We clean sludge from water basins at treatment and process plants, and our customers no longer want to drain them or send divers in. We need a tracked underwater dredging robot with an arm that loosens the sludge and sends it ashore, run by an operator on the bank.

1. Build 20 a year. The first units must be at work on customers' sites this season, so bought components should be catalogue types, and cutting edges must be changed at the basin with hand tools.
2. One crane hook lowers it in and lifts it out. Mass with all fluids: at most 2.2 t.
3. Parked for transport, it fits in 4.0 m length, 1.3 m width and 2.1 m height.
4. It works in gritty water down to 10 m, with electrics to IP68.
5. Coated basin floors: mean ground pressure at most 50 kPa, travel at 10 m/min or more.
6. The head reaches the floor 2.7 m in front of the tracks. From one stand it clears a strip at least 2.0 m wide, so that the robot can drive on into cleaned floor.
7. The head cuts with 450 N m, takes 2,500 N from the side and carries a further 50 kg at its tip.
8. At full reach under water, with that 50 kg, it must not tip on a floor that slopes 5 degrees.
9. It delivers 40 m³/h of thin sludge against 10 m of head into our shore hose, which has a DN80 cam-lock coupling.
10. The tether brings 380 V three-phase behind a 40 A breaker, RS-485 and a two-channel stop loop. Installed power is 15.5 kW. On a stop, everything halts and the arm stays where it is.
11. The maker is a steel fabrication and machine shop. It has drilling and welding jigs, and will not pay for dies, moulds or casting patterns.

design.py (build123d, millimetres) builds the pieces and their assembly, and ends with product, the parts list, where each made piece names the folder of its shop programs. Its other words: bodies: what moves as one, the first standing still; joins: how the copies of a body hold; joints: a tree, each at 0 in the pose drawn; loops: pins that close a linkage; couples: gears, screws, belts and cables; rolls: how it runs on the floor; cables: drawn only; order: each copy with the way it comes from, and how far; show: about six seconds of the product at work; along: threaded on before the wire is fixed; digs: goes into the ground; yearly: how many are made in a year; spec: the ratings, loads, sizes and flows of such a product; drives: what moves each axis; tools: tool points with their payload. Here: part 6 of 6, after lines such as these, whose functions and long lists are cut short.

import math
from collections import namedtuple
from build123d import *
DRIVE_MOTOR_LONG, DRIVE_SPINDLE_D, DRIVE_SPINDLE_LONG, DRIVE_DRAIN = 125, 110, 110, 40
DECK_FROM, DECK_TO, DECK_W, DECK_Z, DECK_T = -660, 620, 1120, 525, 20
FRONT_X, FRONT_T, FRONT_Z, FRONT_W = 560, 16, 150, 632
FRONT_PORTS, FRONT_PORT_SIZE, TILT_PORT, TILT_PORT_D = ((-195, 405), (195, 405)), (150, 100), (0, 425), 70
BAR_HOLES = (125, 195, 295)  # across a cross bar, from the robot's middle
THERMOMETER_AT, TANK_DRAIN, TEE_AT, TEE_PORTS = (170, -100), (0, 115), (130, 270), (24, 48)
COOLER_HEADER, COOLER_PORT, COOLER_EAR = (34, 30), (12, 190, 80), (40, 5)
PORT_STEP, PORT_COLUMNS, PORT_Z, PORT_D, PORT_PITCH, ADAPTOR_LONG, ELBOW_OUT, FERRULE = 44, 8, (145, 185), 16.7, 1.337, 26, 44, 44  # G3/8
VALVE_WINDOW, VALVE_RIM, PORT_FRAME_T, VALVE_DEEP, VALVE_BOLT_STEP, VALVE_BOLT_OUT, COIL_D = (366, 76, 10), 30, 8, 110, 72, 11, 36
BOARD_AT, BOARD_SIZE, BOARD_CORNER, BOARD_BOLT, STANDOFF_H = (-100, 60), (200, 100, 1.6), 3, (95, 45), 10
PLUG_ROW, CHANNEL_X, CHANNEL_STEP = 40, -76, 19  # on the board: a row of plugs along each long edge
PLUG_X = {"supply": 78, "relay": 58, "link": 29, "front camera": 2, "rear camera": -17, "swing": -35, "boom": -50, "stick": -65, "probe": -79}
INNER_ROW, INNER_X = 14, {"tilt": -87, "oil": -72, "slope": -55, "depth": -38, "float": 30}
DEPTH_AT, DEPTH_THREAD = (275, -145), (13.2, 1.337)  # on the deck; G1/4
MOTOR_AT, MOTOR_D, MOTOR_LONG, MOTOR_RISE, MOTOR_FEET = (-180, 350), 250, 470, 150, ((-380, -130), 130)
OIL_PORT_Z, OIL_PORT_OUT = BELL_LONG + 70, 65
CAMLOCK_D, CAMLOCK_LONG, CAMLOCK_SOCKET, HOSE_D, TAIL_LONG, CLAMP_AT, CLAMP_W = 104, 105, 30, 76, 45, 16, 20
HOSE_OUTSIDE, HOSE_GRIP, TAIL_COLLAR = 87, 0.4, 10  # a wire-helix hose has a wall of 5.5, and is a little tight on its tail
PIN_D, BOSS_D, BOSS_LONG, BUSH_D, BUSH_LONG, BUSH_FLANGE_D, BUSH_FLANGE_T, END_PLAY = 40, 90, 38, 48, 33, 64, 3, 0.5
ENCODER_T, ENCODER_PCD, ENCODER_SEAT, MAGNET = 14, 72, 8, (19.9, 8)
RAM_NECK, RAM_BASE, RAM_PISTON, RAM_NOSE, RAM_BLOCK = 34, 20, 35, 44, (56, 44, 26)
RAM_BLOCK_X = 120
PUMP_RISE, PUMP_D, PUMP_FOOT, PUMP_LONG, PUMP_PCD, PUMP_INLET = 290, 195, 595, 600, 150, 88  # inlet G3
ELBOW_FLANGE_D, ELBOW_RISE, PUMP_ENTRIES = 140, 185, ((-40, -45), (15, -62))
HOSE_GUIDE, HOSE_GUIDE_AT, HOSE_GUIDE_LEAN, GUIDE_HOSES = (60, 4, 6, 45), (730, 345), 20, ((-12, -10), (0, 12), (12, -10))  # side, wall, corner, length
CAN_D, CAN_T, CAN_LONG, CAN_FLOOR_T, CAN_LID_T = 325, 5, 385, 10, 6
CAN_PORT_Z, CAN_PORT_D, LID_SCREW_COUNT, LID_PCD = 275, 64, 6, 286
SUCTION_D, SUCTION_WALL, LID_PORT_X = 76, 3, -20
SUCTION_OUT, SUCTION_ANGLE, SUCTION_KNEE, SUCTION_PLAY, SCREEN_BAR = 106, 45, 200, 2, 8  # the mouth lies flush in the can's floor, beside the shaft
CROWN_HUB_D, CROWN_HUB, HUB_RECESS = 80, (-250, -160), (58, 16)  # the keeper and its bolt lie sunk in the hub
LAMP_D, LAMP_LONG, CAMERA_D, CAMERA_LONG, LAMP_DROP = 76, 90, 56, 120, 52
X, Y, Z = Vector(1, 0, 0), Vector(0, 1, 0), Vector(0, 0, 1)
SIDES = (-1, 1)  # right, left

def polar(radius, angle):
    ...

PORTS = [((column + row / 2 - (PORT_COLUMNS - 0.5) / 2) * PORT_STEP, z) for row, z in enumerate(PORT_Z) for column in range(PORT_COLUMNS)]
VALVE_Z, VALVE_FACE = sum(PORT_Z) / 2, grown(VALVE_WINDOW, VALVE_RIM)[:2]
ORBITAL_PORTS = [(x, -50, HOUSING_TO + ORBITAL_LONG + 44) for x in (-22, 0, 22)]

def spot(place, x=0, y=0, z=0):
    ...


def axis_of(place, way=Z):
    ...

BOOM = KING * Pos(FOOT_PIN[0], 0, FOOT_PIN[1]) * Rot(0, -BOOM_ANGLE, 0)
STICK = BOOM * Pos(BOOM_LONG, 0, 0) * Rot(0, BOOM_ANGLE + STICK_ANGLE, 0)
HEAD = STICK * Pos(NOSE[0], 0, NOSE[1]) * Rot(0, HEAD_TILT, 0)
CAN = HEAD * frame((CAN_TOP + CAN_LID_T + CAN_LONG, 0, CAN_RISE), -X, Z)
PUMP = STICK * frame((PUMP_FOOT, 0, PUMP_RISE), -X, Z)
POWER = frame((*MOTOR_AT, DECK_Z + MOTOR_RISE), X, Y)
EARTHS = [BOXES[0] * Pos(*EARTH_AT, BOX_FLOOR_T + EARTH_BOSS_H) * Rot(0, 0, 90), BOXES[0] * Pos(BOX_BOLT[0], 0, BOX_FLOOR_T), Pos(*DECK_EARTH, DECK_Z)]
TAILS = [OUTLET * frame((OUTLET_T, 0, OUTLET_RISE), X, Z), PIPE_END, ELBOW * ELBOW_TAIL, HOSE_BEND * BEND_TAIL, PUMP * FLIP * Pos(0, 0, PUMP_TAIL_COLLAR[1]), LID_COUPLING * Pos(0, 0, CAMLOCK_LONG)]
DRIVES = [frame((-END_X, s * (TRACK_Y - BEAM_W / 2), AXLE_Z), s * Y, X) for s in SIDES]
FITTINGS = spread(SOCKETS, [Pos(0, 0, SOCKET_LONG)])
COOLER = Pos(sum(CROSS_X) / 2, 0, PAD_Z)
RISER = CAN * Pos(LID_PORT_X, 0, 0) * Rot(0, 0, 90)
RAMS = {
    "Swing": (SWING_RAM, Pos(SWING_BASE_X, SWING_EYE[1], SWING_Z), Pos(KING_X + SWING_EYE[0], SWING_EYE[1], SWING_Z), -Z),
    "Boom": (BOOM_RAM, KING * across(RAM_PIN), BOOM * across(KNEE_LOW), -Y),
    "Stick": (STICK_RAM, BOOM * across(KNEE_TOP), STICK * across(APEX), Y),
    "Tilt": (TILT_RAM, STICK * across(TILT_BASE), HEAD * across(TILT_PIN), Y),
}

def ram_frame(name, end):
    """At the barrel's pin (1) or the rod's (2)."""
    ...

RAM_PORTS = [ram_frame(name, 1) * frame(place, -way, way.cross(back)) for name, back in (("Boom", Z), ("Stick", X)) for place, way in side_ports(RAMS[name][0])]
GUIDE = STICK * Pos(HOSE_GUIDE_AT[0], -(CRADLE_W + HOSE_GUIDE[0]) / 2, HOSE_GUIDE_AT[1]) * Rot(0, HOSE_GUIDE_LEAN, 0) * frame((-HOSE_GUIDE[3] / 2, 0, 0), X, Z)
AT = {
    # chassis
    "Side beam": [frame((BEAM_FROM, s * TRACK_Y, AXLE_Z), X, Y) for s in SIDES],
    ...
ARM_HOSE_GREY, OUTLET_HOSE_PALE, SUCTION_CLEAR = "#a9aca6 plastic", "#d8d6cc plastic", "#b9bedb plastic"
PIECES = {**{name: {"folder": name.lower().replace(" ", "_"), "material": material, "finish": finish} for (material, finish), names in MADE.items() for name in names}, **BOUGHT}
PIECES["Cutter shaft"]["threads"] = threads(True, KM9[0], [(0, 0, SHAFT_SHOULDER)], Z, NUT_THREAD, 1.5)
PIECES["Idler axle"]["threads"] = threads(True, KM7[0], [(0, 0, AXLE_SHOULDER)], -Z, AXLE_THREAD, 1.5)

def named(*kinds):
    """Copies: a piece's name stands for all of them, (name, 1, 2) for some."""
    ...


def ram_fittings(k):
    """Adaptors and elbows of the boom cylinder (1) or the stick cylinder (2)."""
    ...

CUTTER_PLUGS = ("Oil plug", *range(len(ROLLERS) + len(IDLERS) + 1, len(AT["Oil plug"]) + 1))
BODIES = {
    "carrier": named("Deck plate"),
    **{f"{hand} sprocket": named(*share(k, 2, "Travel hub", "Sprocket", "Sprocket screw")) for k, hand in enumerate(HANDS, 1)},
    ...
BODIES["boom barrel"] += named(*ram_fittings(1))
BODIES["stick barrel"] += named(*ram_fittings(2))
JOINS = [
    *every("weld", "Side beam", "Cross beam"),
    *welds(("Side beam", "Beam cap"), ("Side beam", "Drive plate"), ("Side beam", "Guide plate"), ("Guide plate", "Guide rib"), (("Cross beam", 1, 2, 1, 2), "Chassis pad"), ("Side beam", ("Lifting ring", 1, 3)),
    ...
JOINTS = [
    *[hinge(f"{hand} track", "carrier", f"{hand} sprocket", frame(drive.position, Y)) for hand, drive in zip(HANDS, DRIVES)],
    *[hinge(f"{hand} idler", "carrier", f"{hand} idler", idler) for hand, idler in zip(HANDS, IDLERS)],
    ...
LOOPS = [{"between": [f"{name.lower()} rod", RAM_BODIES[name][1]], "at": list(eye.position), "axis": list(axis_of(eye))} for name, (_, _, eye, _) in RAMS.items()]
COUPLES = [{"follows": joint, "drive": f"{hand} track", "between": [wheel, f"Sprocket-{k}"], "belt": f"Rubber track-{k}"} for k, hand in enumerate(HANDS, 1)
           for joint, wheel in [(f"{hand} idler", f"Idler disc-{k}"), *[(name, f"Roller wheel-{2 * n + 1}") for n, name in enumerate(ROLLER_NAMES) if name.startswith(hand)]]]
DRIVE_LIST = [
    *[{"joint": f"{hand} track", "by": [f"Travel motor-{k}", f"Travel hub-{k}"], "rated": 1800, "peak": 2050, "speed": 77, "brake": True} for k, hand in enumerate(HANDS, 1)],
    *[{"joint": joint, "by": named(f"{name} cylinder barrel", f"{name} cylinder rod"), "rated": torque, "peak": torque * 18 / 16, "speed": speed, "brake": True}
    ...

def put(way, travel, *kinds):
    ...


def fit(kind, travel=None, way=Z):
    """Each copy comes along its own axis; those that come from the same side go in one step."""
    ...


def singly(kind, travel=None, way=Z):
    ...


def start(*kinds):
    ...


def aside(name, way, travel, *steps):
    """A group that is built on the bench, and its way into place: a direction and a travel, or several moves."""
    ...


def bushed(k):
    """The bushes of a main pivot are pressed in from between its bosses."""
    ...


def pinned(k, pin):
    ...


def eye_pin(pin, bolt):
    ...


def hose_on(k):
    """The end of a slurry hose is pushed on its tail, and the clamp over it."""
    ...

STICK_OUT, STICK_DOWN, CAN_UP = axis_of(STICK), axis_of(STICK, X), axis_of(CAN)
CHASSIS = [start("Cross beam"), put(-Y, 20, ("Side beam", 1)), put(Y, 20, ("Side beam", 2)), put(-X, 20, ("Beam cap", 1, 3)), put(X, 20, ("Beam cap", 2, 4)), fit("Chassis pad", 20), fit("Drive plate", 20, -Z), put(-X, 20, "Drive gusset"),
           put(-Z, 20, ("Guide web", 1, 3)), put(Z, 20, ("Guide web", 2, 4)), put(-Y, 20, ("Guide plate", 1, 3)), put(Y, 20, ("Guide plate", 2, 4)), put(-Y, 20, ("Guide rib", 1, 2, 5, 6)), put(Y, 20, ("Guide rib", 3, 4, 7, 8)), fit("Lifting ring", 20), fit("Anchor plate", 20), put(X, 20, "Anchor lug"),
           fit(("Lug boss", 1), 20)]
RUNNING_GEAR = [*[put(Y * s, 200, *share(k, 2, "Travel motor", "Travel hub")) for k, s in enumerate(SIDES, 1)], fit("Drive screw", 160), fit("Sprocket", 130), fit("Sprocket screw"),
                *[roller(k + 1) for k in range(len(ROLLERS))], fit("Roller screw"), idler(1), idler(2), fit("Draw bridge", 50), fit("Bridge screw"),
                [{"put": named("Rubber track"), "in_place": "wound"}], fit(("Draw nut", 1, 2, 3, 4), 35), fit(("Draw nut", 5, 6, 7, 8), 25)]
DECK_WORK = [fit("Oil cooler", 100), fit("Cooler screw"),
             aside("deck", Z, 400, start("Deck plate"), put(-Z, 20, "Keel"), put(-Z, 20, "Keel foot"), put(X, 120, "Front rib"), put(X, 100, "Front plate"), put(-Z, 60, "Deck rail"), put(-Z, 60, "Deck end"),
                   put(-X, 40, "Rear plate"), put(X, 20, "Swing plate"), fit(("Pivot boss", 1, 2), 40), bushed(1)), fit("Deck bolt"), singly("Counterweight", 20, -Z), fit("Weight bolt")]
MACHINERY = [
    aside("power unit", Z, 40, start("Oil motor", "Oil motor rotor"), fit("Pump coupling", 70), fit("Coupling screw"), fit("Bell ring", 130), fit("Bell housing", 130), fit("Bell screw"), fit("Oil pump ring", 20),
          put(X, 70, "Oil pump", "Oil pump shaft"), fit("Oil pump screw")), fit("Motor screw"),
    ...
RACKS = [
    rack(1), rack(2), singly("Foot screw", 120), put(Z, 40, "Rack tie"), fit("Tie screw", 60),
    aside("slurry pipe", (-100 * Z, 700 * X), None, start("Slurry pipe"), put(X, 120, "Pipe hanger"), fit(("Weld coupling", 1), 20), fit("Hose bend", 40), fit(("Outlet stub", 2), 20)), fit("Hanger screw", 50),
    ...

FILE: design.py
ARM = [
    put(X, 500, "Swing cylinder barrel", "Swing cylinder rod"), [{"put": named(("Swing pin", 1)), "path": [[0, 0, 110], [0, 130, 0], [0, 0, -370]]}], fit(("Lock bolt", 1)),
    aside("swing post", X, 150, start("King barrel"), put(-Z, 40, ("Post web", 1)), put(Z, 40, ("Post web", 2)), put(-Y, 20, ("Post cheek", 1)), put(Y, 20, ("Post cheek", 2)), put(X, 150, "Post front"), put(-Y, 20, "Post lug"),
          fit(("Lug boss", 2), 20), fit(("Pivot boss", 3, 4), 40), fit(("Long boss", 1, 2), 70), bushed(2)),
    pinned(1, "King pin"), eye_pin(("Swing pin", 2), 2),
    aside("boom", axis_of(BOOM, X), 200, start(("Boom side", 2)), put(-Y, 20, "Boom back", "Boom belly"), put(-Y, 120, "Boom baffle"), put(-Y, 120, "Foot cap", "Tip cap"), put(-Y, 20, ("Boom side", 1)), fit("Foot barrel", 140),
          put(-Y, 20, ("Knee plate", 1), ("Fork plate", 1)), put(Y, 20, ("Knee plate", 2), ("Fork plate", 2)), fit(("Pivot boss", 5, 6), 40), fit(("Long boss", 3, 4, 5, 6), 70), put(-Y, 20, "Hose loop"),
          put(Y, 20, "Slurry loop"), fit("Knee web", 40, -Z), bushed(3)),
    pinned(2, "Foot pin"),
    put(axis_of(ram_frame("Boom", 1)), 150, "Boom cylinder barrel", "Boom cylinder rod"), eye_pin(("Long pin", 1), 3), eye_pin(("Long pin", 2), 4), *[fit(kind, 45) for kind in ram_fittings(1)],
    aside("stick", STICK_OUT, 200, start(("Stick side", 2)), put(-Y, 20, "Stick back", "Stick baffle"), put(-Y, 20, ("Stick side", 1)), put(STICK_OUT, 20, "Stick front"), fit("Tip barrel", 130), fit("Nose barrel", 130),
          fit("Short boss", 60), fit("Base boss", 60), put(-Y, 20, ("Heel doubler", 1), ("Nose doubler", 1)), put(Y, 20, ("Heel doubler", 2), ("Nose doubler", 2)),
          put(STICK_OUT, 70, "Saddle"), fit("Saddle cheek", 20, -Z), put(STICK_OUT, 20, "Saddle pad"), put(-Y, 20, ("Cradle cheek", 1)), put(Y, 20, ("Cradle cheek", 2)), put(STICK_OUT, 110, "Cradle"),
          put(-STICK_DOWN, 20, "Pump seat"), put(-Y, 20, "Hose guide"), fit("Nose bush", 40), fit("Nose seal", 20), fit(("Grease nipple", 7), 20)),
    pinned(3, "Tip pin"),
    put(axis_of(ram_frame("Stick", 1)), 150, "Stick cylinder barrel", "Stick cylinder rod"), eye_pin(("Long pin", 3), 5), eye_pin("Apex pin", 6), *[fit(kind, 45) for kind in ram_fittings(2)],
    put(-STICK_OUT, 150, "Tilt cylinder barrel", "Tilt cylinder rod"), eye_pin("Base pin", 7),
    put(STICK_OUT, 300, "Slurry pump"), fit("Pump screw"), aside("lined band", STICK_OUT, 200, start("Pump band"), put(-STICK_OUT, 200, "Band liner")), fit("Band screw"),
    fit("Pump tail", 160), fit("Discharge elbow", 20), singly("Elbow screw"), hose_on(3), hose_on(5),
]
CUTTER_HEAD = [
    aside("head", STICK_DOWN, 200, start("Can"), fit("Can ring", 170), fit("Can floor", 20, -Z), fit("Mouth ring", 20), put(-axis_of(HEAD), 20, "Head fork"), fit("Rod boss", 70), fit("Nose boss", 50), fit("Fork screw"),
          aside("cutter drive", CAN_UP, 650, start("Bearing housing"), put(-CAN_UP, 60, ("Taper cup", 1), ("Taper cone", 1)), put(CAN_UP, 110, ("Taper cup", 2), ("Taper cone", 2)), fit("Cutter shaft", 280),
                fit("Lock nut", 130), put(-CAN_UP, 120, "Cutter seal", "Cutter seal ring"), aside("collar", -CAN_UP, 100, start("Seal collar"), fit("Collar ring", 20)), fit("Motor ring", 20),
                put(CAN_UP, 80, "Cutter motor", "Cutter motor shaft"), fit("Cutter motor screw"), fit(CUTTER_PLUGS, 15)),
          fit("Housing collar", 250, -Z), fit("Housing screw"),
          aside("lid", CAN_UP, 400, start("Can lid"), fit("Suction stub", 30, -Z), fit("Suction slant", 60, -Z), fit("Suction riser", 60, -Z), fit("Relief valve", 40), fit("Suction screen", 20, -Z),
                fit(("Weld coupling", 3), 20), fit("Suction tail", 40)), fit("Can screw")),
    eye_pin("Nose pin", 9), eye_pin("Rod pin", 8), hose_on(6), fit("Crown key", 20),
    aside("crown", -CAN_UP, 260, start("Crown hub"), fit("Crown arm", 20, X), fit("Crown ring", 20), fit("Tooth", 20), fit("Tooth screw")),
    fit("Crown keeper", 30, -Z), fit("Keeper bolt"),
]
ORDER = sum(CHASSIS + RUNNING_GEAR + DECK_WORK + MACHINERY + RACKS + ARM + CUTTER_HEAD, [])


# ---------------------------------------------------------------- hoses and cables

# Rails: the tether brings 380 V three-phase and earth (32 A), the two-channel stop loop, RS-485 and video to the terminal block.
#   Its 40 A breaker and 30 mA earth leakage trip are in the shore cabinet, which is left out.
#   Earth, terminal block -> earth boss in the box -> strap to the deck; and through their cables to both motors and the power supply
#   380 V, terminal block -> breaker 1 -> contactor 1 -> oil motor, 11 kW 22 A (4 x 6 mm2, and 2 cores for its thermal switch, large gland 3)
#   380 V, terminal block -> breaker 2 -> contactor 2 -> slurry pump, 4 kW 9 A (4 x 2.5 mm2, large gland 4; its thermal switch, small gland 9)
#   Each motor's thermal switch lies in the coil circuit of its contactor.
#   380 V, terminal block -> power supply -> 24 V 20 A -> safety relay, and through a 15 A fuse to the control board, which makes its own 5 V
#   24 V, board's MOSFETs -> 14 valve coils, 0.8 A each, one of each pair at a time, 2 A fuse a pair (25 cores, large gland 2)
#   24 V, board's MOSFETs -> 2 lamps, 1.7 A each, 5 A fuse (small glands 1, 3)
#   24 V, board -> 2 cameras (small glands 2, 4) and the sensors, each through its own 0.5 A fuse. To the board's inputs go the 0 to 5 V of
#     the 3 encoders (small glands 6 to 8), the oil thermometer (10), the tilt cylinder's stroke sensor (11), the depth sensor (12) and the inclinometer on the tray,
#     and the contacts of the leak probe on the tray and of the float switch in the valve box (2 cores of the valve cable).
#   Stop button (small gland 5) and the shore's stop loop -> safety relay, whose contact feeds the valve coils and both contactor coils (0.2 A each, switched
#   by the board). On a stop both motors drop out, the spools centre, the holding valves lock the cylinders and the spring brakes close the travel motors.
# Oil: tank -> gear pump -> valve bank (port pair 1: pressure and return; 2, 3: tracks; 4: swing; 5: boom; 6: stick; 7: head tilt; 8: cutter) -> cooler -> return filter -> tank.
#   The case drains pass no valve: the cutter motor's goes to the filter's foot, and the two of the travel motors to a tee in the tank.
# Slurry: screen -> suction riser -> clear hose -> pump -> hose along the arm's left side -> pipe under the rack -> hose -> outlet.
#   All three hoses have a wire helix that keeps them round, and the two behind the pump no bend under three bores. The long one slides in its loop on the boom.
#   The relief valve on the suction pipe stays shut in normal work, and keeps the clear hose within its vacuum when the mouth is blocked.
# Bundles are tied, and wear spiral guard where they pass the edge of a plate

OIL_HOSE, DRAIN_HOSE, POWER_CABLE, SIGNAL_CABLE, RUBBER = 18, 12, 18, 8, "black rubber"


def line(d, *legs, finish=RUBBER):
    """Each leg is a body and the points of the line that move with it."""
    points = [(body, Vector(p)) for body, *spots in legs for p in spots]
    ways = [(points[min(k + 1, len(points) - 1)][1] - p).normalized() + (p - points[max(k - 1, 0)][1]).normalized() if 0 < k < len(points) - 1 else points[k + (k == 0)][1] - points[k - (k > 0)][1]
            for k, (_, p) in enumerate(points)]
    return {"d": d, "finish": finish, "through": [[body, list(p), list(way.normalized())] for (body, p), way in zip(points, ways)]}

def slurry_hose(start, end, *legs, finish):
    """From one hose tail to another, leaving each along its axis."""
    hose = line(HOSE_OUTSIDE, (legs[0][0], spot(start, z=TAIL_LONG)), *legs, (legs[-1][0], spot(end, z=TAIL_LONG)), finish=finish)
    hose["through"][0][2], hose["through"][-1][2] = list(axis_of(start)), list(-axis_of(end))
    return hose


def within(place, *points):
    return [spot(place, *p) for p in points]


def lead(place, start, end, x=0, y=0):
    """Two points on the axis of a port, gland or socket."""
    return within(place, (x, y, start), (x, y, end))


def abreast(points, side, out):
    """The same way, moved aside in side view and toward +y."""
    spots = [Vector(p) for p in points]
    return [p + (spots[min(k + 1, len(spots) - 1)] - spots[max(k - 1, 0)]).cross(Y).normalized() * side + Y * out for k, p in enumerate(spots)]


def port(pair, row, down_to=DECK_Z - 30):
    """From an elbow of the valve box straight down."""
    ferrule = spot(AT["Hose elbow"][row * PORT_COLUMNS + pair - 1], 0, -FERRULE, ELBOW_OUT)
    return [ferrule, Vector(ferrule.X, ferrule.Y, down_to)]


def gland(size, k, *inside):
    """From a terminal in the electrics box out through a gland."""
    return [*inside, *within(AT[f"{size} gland"][k - 1], *[(0, 0, z) for z in (-24, -10, 30, 44)])]


def terminal(name, k, x, y, high):
    """Up from a terminal of a module on the tray."""
    return lead(AT[name][k - 1], high, high + 14, x, y)


def plug(which):
    """Up from a plug of the board: by its name, or by the number of its pair of switches."""
    if which in PLUG_X:
        x, y = PLUG_X[which], PLUG_ROW
    elif which in INNER_X:
        x, y = INNER_X[which], INNER_ROW
    else:
        x, y = CHANNEL_X + CHANNEL_STEP * (which - 1), -PLUG_ROW
    return lead(AT["Control board"][0], BOARD_SIZE[2] + 9, 34, x, y)


def socket(k):
    """From its plug toward the k-th small gland."""
    start = plug((9, "front camera", 9, "rear camera", None, "swing", "boom", "stick", None, "oil", "tilt", "depth")[k - 1])
    return [*start, (start[1] + spot(AT["Small gland"][k - 1], z=-130)) / 2 + Z * 20]


def ram_port(name, *approach):
    return within(ram_frame(name, 1) * Pos(RAM_BLOCK_X, 0, RAMS[name][0].tube / 2 + RAM_BLOCK[2] / 2), *approach)


def ram_elbow(k):
    """Into the ferrule of an elbow on the boom cylinder (0 left, 1 right) or the stick cylinder (2 right, 3 left)."""
    return within(RAM_PORTS[k], *[(0, -FERRULE - out, ELBOW_OUT) for out in (12, 0)])


def cooler_port(s):
    x, y, top = COOLER_PORT
    return lead(COOLER, top + 30, top, s * x, s * y)


def case_drain(k, *way):
    """From the tee down through the deck's slot to the upper drain port of a travel motor."""
    start = within(FITTINGS[6], *[(0, -down, TEE_PORTS[k]) for down in (35, 100)])
    drop = [(start[0].X, y, z) for y, z in ((-165, 610), (-142, 540), (-140, 495))]
    return line(DRAIN_HOSE, ("carrier", *start, *drop, *way, *lead(DRIVES[k], -DRIVE_MOTOR_LONG - 45, -DRIVE_MOTOR_LONG - 14, 0, -SIDES[k] * DRIVE_DRAIN)))


ROWS = ((0, -1), (1, 1))  # the two hoses of a pair, and the side that each keeps to
FRONT_RUN = [(380, -190, 405), (570, -195, 405)]
FOOT_LOOP = [(640, -190, 362), (715, -170, 325), (806, -152, 389)]
BOOM_RUN = [(834, -120, 531), (822, -102, 713), (828, -102, 899), (868, -104, 1003), (972, -108, 1079), (1081, -112, 1031), (1198, -112, 922)]
BOOM_SLACK = [(135, -220, 430), (200, -252, 390), (228, -260, 310), (256, -260, 225), (320, -260, 195), (384, -260, 225), (410, -260, 305), (436, -260, 382), (500, -248, 415)]  # under the deck
TILT_SLACK = [(140, -30, 430), (220, 90, 360), (250, 100, 245), (330, 100, 210), (395, 80, 280), (400, 20, 380), (470, 0, 415)]
IN_BOOM, IN_STICK = ((8, 53), (62, 34), (200, 70), (560, 225), (900, 135), (1172, 50)), ((60, -70), (150, -5), (300, 50), (680, 88))
SLACK_LOOP = [(1338, -110, 873), (1477, -105, 929), (1552, -100, 1067)]


def up_the_arm(side, out):
    way = abreast(FRONT_RUN + FOOT_LOOP + BOOM_RUN + SLACK_LOOP, side, out)
    return ("carrier", *way[:3]), ("swing post", *way[3:4]), ("boom", *way[4:-3]), ("stick", *way[-3:])


def cutter_hose(k, start, side, out, *over_the_pump):
    """Along the pump, through the guide and the can's port to the motor."""
    (x, y, z), hole = ORBITAL_PORTS[k], (16 * (k - 1), CAN_PORT_Z + (12 if k == 1 else -10))
    through = lead(GUIDE, -6, HOSE_GUIDE[3] + 6, *GUIDE_HOSES[k])
    return line(OIL_HOSE, ("carrier", *start), *up_the_arm(side, out), ("stick", *within(STICK, *over_the_pump[0]), *through, *within(STICK, *over_the_pump[1])),
                ("head", *within(CAN, (hole[0] - 10, -235, hole[1] + 45), (hole[0], -CAN_D / 2, hole[1]), (x, y - 30, z + 2), (x, y, z))))


def coiled(k):
    """Spare length of a stick hose, lying on the deck."""
    return [(590 + x, y - 130, 560 + 22 * k + 5 * n) for n in range(11) for x, y in [polar(105 - 8 * k, 135 - 45 * n)]]


HOSES = [
    line(28, ("carrier", *lead(FITTINGS[4], 30, 90), (-480, 130, 590), (-380, 182, 590), (-110, 182, 600), *within(POWER, (-105, -OIL_PORT_OUT, OIL_PORT_Z - 20), (-50, -OIL_PORT_OUT, OIL_PORT_Z)))),
    line(OIL_HOSE, ("carrier", *port(1, 0, 750), (-236, -72, 680), (-160, 5, 645), (-30, 90, 645), (100, 220, 680), (130, 290, 780), (70, 335, 840), *within(POWER, (0, OIL_PORT_OUT + 30, OIL_PORT_Z), (0, OIL_PORT_OUT, OIL_PORT_Z)))),
    line(OIL_HOSE, ("carrier", *port(1, 1), (-205, -140, 425), (-140, -185, 400), *cooler_port(-1))),
    line(OIL_HOSE, ("carrier", *cooler_port(1)[::-1], (-95, 150, 415), (-210, 20, 440), (-252, -85, 470), (-255, -108, 545), (-290, -116, 680), (-400, -108, 820), (-470, -60, 935), *within(FITTINGS[2], (0, 120, 60), (0, 70, 60)))),
    case_drain(0, (-165, -165, 455), (-330, -160, 370), (-480, -170, 262)),
    case_drain(1, (-78, -112, 445), (-95, 0, 460), (-330, 130, 390), (-480, 170, 262)),
    *[line(OIL_HOSE, ("carrier", *port(2 + k, row), (-170 + 50 * k + 10 * s, -100 + 50 * k, 410 - 12 * s), (-330, -100 + 180 * k + 12 * s, 345),
                      *within(drive, (25 * s + 30, 0, -DRIVE_MOTOR_LONG - 130), (25 * s, 0, -DRIVE_MOTOR_LONG - 50), (25 * s, 0, -DRIVE_MOTOR_LONG - 14)))) for k, drive in enumerate(DRIVES) for row, s in ROWS],
    *[line(OIL_HOSE, ("carrier", *port(4, row), (-20 + 10 * s, -80, 390 + 10 * s), (150, 20 + 12 * s, 320)), ("swing barrel", *ram_port("Swing", (14 * s - 30, 0, 110), (14 * s, 0, 55), (14 * s, 0, RAM_BLOCK[2] / 2)))) for row, s in ROWS],
    line(OIL_HOSE, ("carrier", *port(5, 0), (50, -40, 405), (200, 170, 380), (270, 225, 270), (380, 225, 260), (435, 200, 385), (570, 190, 405)), ("swing post", (680, 205, 345), (770, 185, 335), (818, 134, 362)),
         ("boom barrel", (848, 88, 376), *ram_elbow(0))),
    line(OIL_HOSE, ("carrier", *port(5, 1), (60, -150, 440), *BOOM_SLACK, (570, -225, 415), (640, -225, 365)), ("swing post", (715, -220, 320), (790, -195, 322), (824, -136, 355)), ("boom barrel", (848, -88, 376), *ram_elbow(1))),
    *[line(OIL_HOSE, ("carrier", *port(6, row, 690), (110 + 10 * s, -55, 575 + 10 * s), (330, -110, 556 + 20 * row), *coiled(row)),
           ("boom", *abreast([(735, -95, 720), (760, -88, 867), (712, -88, 1005)], 10 * s, 0), *behind), ("stick barrel", *ram_elbow(2 + row)))
      for (row, s), behind in zip(ROWS, ([(696, -82, 1100), (716, -70, 1170)], [(672, -35, 1080), (695, 35, 1150)]))],
    *[line(OIL_HOSE, ("carrier", *port(7, row), *[(x, y + 11 * s, z) for x, y, z in TILT_SLACK], (570, 11 * s, TILT_PORT[1])), ("swing post", (670, 11 * s, 420)),
           ("boom", *within(BOOM, *[(u, 11 * s, v) for u, v in IN_BOOM])),
           ("stick", *within(STICK, *[(u, 11 * s, v) for u, v in IN_STICK])),
           ("tilt barrel", *ram_port("Tilt", (-70, 11 * s, 2), (-RAM_BLOCK[0] / 2, 11 * s, 2)))) for row, s in ROWS],
    cutter_hose(0, [*port(8, 0), (180, -140, 420)], 20, -10, [(420, -100, 5), (300, -105, 95), (285, -150, 190), (345, -175, 280), (480, -175, 335), (610, -150, 352)], [(888, -118, 200), (987, -125, 85), (1110, -160, 80)]),
    cutter_hose(1, [*port(8, 1), (200, -140, 400)], 0, -10, [(455, -118, 15), (385, -130, 113), (352, -165, 219), (360, -185, 343), (430, -185, 430), (570, -140, 420)], [(850, -118, 285), (959, -125, 200), (1065, -160, 155)]),
    cutter_hose(2, [*within(FITTINGS[2], (30, 70, 21), (30, 110, 21)), (-450, -75, 830), (-400, -90, 640), (-260, -75, 560), (-130, -78, 545), (-60, -128, 490), (180, -160, 385)], -20, -10,
                [(465, -95, 20), (425, -130, 120), (446, -172, 264), (520, -178, 365), (630, -140, 385)], [(830, -125, 325), (945, -135, 270), (1065, -160, 219)]),
    slurry_hose(TAILS[2], TAILS[3], ("stick", (1646, 387, 1154), (1526, 413, 1197), (1439, 422, 1293)),
                ("boom", (1367, 371, 1389), (1284, 280, 1431), (1201, 187, 1404), (1127, 126, 1318), (1041, 124, 1220), (934, 171, 1157)), ("swing post", (832, 245, 1113), (741, 329, 1070)),
                ("carrier", (654, 404, 1007), (574, 438, 910), (519, 412, 795), (503, 332, 693), (521, 216, 638), (557, 91, 647), (591, -12, 719)), finish=ARM_HOSE_GREY),
    slurry_hose(TAILS[1], TAILS[0], ("carrier", (-74, -156, 1186), (-173, -142, 1204), (-268, -107, 1193), (-357, -61, 1179), (-449, -18, 1168)), finish=OUTLET_HOSE_PALE),
    slurry_hose(TAILS[4], TAILS[5], ("stick",), ("head",), finish=SUCTION_CLEAR),
]

VALVE_LOOM, EARTH_GREEN = (270, -365, 655), "green plastic"
REAR_RUN = [(330, 120, 820), (285, 250, 990), (170, 265, 1030), (-40, 265, 1030), (-380, 265, 1030)]


def rear_lead(k, side, out, *end):
    mouth = gland("Small", k, *socket(k))
    return line(SIGNAL_CABLE, ("carrier", *mouth, (mouth[-1].X, -120, 690), *abreast(REAR_RUN, side, out), *end))


def arm_lead(k, *way, start=None):
    """A thin lead from the box down through the deck's slot."""
    mouth = gland("Small", k, *(start or socket(k)))
    return [*mouth, (mouth[-1].X - 20, -165, 630), (165 - 14 * (k - 5), -140, 560), (160 - 14 * (k - 5), -138, 490), *way]


def encoder_lead(k):
    return within(AT["Encoder"][k - 1], *[(0, -BOSS_D / 2 - out, ENCODER_T / 2) for out in (24, 12)])


def lug_lead(k):
    return within(EARTHS[k - 1], (25, 0, 3.2), (40, 0, 4))


def pump_entry(k):
    return lead(PUMP, PUMP_LONG + 45, PUMP_LONG + 5, *PUMP_ENTRIES[k])


def coil_lead(y):
    """Up to the valve bank's last coil, where the cores part."""
    under = VALVE_Z - VALVE_FACE[1] / 4 - COIL_D / 2
    return lead(AT["Valve bank"][0], under - 36, under, PORTS[PORT_COLUMNS - 1][0] + PORT_STEP / 4, y)


LEADS = [
    line(20, ("carrier", *lead(AT["Tether socket"][0], -22, -90), (-425, 125, 1075), (-410, 40, 1010), (-428, -150, 990), (-425, -340, 955), (-230, -470, 935), (-100, -555, 900), (176, -570, 869), (379, -570, 901), (583, -575, 978),
              (715, -560, 1087), (680, -470, 1150), (520, -340, 1135), (450, -250, 960), (410, -130, 760), (395, -130, 650), *gland("Large", 1, spot(AT["Terminal block"][0], 18, 20, 42))[::-1])),
    line(POWER_CABLE, ("carrier", *gland("Large", 2, *plug(5), VALVE_LOOM), (335, -130, 640), (300, -50, 760), *lead(AT["Large gland"][4], 70, -20),
                       spot(AT["Valve bank"][0], 170, 85, 50), *coil_lead(150))),
    line(4, ("carrier", *lead(AT["Float switch"][0], 8, 24), *coil_lead(170))),  # it joins the valve cable
    line(POWER_CABLE, ("carrier", *gland("Large", 3, *terminal("Contactor", 1, -17, 28, 77), (250, -400, 700), (190, -350, 640)), (185, 0, 600), (150, 190, 650), (20, 262, 800), (-90, 295, 890), (-210, 340, 930),
                       *within(POWER, (0, MOTOR_D / 2 + 55, -90), (0, MOTOR_D / 2 + 15, -90)))),
    line(POWER_CABLE, ("carrier", *gland("Large", 4, *terminal("Contactor", 2, -17, 28, 77), (280, -430, 730), (135, -370, 650)), (112, -150, 575), (110, -135, 490), (200, -150, 440)), *up_the_arm(-10, 10),
         ("stick", *within(STICK, (315, -88, -10), (130, -88, 64), (10, -88, 128), (-62, -82, 150), (-88, -64, 210)), *pump_entry(0))),
    line(SIGNAL_CABLE, ("carrier", *arm_lead(9, (200, -165, 430), start=[*terminal("Contactor", 2, 17, 28, 77), (300, -390, 745), (150, -340, 680)])), *up_the_arm(8, 10), ("stick", *within(STICK, (320, -75, 5), (135, -75, 82), (10, -100, 155), (-70, -88, 235)), *pump_entry(1))),
    line(SIGNAL_CABLE, ("carrier", *arm_lead(8, (150, -70, 455), (280, 140, 440), (440, 165, 430), (570, 165, 420))), ("swing post", (690, 165, 365), (790, 145, 400)),
         ("boom", *within(BOOM, (160, 80, 10), (450, 76, 95), (620, 82, 105), (773, 76, 77), (876, 68, 60), (1060, 68, 14), (1120, 25, -6), (1158, -62, -26), (1212, -108, 0)), *encoder_lead(3)), finish="#c9ae2c plastic"),
    line(SIGNAL_CABLE, ("carrier", *arm_lead(7, (220, -190, 380), (300, -235, 280), (400, -235, 290), (445, -235, 380), (570, -235, 385), (640, -235, 330))), ("swing post", (720, -190, 292), (768, -112, 310), *encoder_lead(2))),
    line(SIGNAL_CABLE, ("carrier", *arm_lead(6, (250, -70, 410), (400, -25, 380), (500, -4, 392), (FRONT_X + FRONT_T / 2, 0, TILT_PORT[1] - 27), *encoder_lead(1)))),
    line(SIGNAL_CABLE, ("carrier", *gland("Small", 10, *socket(10)), (75, -170, 690), (0, -185, 800), (-70, -270, 920), (-160, -380, 1000), *lead(AT["Oil thermometer"][0], 65, 30))),
    line(SIGNAL_CABLE, ("carrier", *gland("Small", 12, *socket(12)), (DEPTH_AT[0], DEPTH_AT[1] - 5, 606), *lead(AT["Depth sensor"][0], 65, 45))),
    line(SIGNAL_CABLE, ("carrier", *arm_lead(11, *[(x, y, z - 16) for x, y, z in TILT_SLACK], (570, 0, TILT_PORT[1] - 16))), ("swing post", (670, 0, 412)),
         ("boom", *within(BOOM, (4, 0, 46), *[(u, 0, v - 16) for u, v in IN_BOOM[1:]])), ("stick", *within(STICK, *[(u, 0, v - 16) for u, v in IN_STICK])),
         ("tilt barrel", *within(ram_frame("Tilt", 1), (0, 0, 31), (RAM_NECK, 0, 24)))),
    *[line(SIGNAL_CABLE, ("carrier", *gland("Small", k, *socket(k)), (495 - 40 * k, -110, 690), (450, y - 80, 900), *within(AT[name][0], (-long / 2 - 40, 0, -LAMP_DROP), (-long / 2, 0, -LAMP_DROP))))
      for k, name, long, y in ((1, "Lamp", LAMP_LONG, BAR_HOLES[1]), (2, "Camera", CAMERA_LONG, BAR_HOLES[2]))],
    *[rear_lead(k, 0, out, *within(AT[name][1], (-long / 2 - 50, 0, -LAMP_DROP), (-long / 2, 0, -LAMP_DROP))) for k, name, long, out in ((3, "Lamp", LAMP_LONG, 0), (4, "Camera", CAMERA_LONG, 12))],
    line(SIGNAL_CABLE, ("carrier", *gland("Small", 5, *terminal("Safety relay", 1, 0, 28, 90), (390, -370, 700), (305, -320, 665)), (300, -150, 690), *abreast(REAR_RUN, 0, -12), (-440, 200, 1130), *lead(AT["Stop button"][0], -80, -47))),
    # wiring on the tray
    *[line(d, ("carrier", *start, middle, *end[::-1])) for d, start, middle, end in (
        (10, terminal("Terminal block", 1, -18, -28, 33), (370, -340, 690), terminal("Motor breaker", 1, 0, 28, 76)),
        (10, terminal("Terminal block", 1, 0, -28, 33), (410, -345, 715), terminal("Motor breaker", 2, 0, 28, 76)),
        (10, terminal("Motor breaker", 1, 0, -28, 76), (372, -392, 690), terminal("Contactor", 1, 6, 28, 77)),
        (10, terminal("Motor breaker", 2, 0, -28, 76), (425, -392, 705), terminal("Contactor", 2, 6, 28, 77)),
        (8, terminal("Terminal block", 1, -18, 28, 33), (310, -360, 650), terminal("Power supply", 1, 99, 30, 25)),
        (6, terminal("Terminal block", 1, 18, -28, 33), (410, -385, 680), terminal("Safety relay", 1, -18, 28, 90)),
        (8, terminal("Power supply", 1, 99, 10, 25), (255, -360, 660), plug("supply")),
        (5, terminal("Power supply", 1, 99, -20, 25), (350, -490, 700), terminal("Safety relay", 1, 18, -28, 90)),
        (8, terminal("Safety relay", 1, 18, 28, 90), (330, -350, 730), plug("relay")),
        (6, plug(8), (260, -440, 680), terminal("Contactor", 1, -17, -28, 77)),
        (6, plug(8), (280, -440, 710), terminal("Contactor", 2, -17, -28, 77)),
        (4, terminal("Leak probe", 1, 0, 0, 12), (190, -300, 620), plug("probe")),
        (5, terminal("Inclinometer", 1, 0, 0, 20), (400, -400, 740), plug("slope")),
        (6, terminal("Terminal block", 1, 0, 28, 33), (290, -305, 635), plug("link")))],
    *[line(5, ("carrier", *plug(k), (spot(AT["Control board"][0], CHANNEL_X + CHANNEL_STEP * (k - 1)).X + 25, -365, 640), VALVE_LOOM)) for k in (1, 2, 3, 4, 6, 7)],  # they join the valve cable
    line(4, ("carrier", *plug("float"), (225, -335, 640), VALVE_LOOM)),
    # earth
    line(5, ("carrier", *lug_lead(1), (305, -310, 600), *terminal("Terminal block", 1, -9, 28, 33)[::-1]), finish=EARTH_GREEN),
    line(5, ("carrier", *lug_lead(2), (610, -338, 535), *lug_lead(3)[::-1]), finish=EARTH_GREEN),
]
CABLES = HOSES + LEADS


product = {
    "name": "Tracked underwater dredging robot",
    "yearly": 20,
    "pieces": PIECES,
    "bodies": BODIES,
    "joins": JOINS,
    "joints": JOINTS,
    "loops": LOOPS,
    "couples": COUPLES,
    "drives": DRIVE_LIST,
    # It displaces 405 L. At full reach it tips forward on 23 degrees in air and 20.5 under water; with the payload, on 14 and 8.
    # With the payload and the crown up to 2.4 m from the kingpin it tips on 13.5 degrees under water, and on 8.5 when it wades with the whole arm dry.
    # The controller limits the reach on slopes by the inclinometer, the encoders and the stroke sensor.
    # Until the depth sensor shows that the water covers the whole arm, it holds the crown within 2.4 m of the kingpin.
    "tools": [{"on": "Crown hub-1", "at": list(spot(CAN, z=CROWN_HUB[0])), "payload_kg": 50}],
    "rolls": {"along": [1, 0, 0], "wheels": [["right track", "Sprocket-1"], ["left track", "Sprocket-2"]], "driven_by": "right track"},
    "cables": CABLES,
    "order": ORDER,
    "digs": named("Tooth", "Crown arm", "Crown hub", "Crown keeper", "Keeper bolt", "Tooth screw", "Cutter shaft"),
    "show": [
        {"move": {"right track": 120, "left track": 120, "boom": 6, "stick": 14, "head tilt": 15}, "seconds": 1.5},
        {"move": {"swing": -30, "boom": -10, "stick": 23, "head tilt": -14, "cutter": 360}, "seconds": 1.5},
        {"move": {"swing": 30, "cutter": 1440}, "seconds": 2.5, "steady": True},
        {"move": {"swing": 0, "boom": 0, "stick": 0, "head tilt": 0, "cutter": 1800}, "seconds": 1.5},
    ],
    "spec": {
        "grams": 1600000,
        "volts": 380, "watts": 15500, "ip": 68,
        "loads": [{"on": "Crown hub-1", "newtons": 2500, "way": [0, 1, 0]}, {"joint": "cutter", "newton_metres": 450}],
        "flows": [{"of": "water", "bar": 0.5, "in": list(spot(RISER, SUCTION_OUT, 0, SUCTION_D / 2)), "out": list(spot(TAILS[5], z=TAIL_LONG - 10)), "bore": 65},
                  {"of": "water", "bar": 2, "in": list(spot(TAILS[3], z=TAIL_LONG - 10)), "out": list(spot(TAILS[1], z=TAIL_LONG - 10)), "bore": 65}],
    },
}
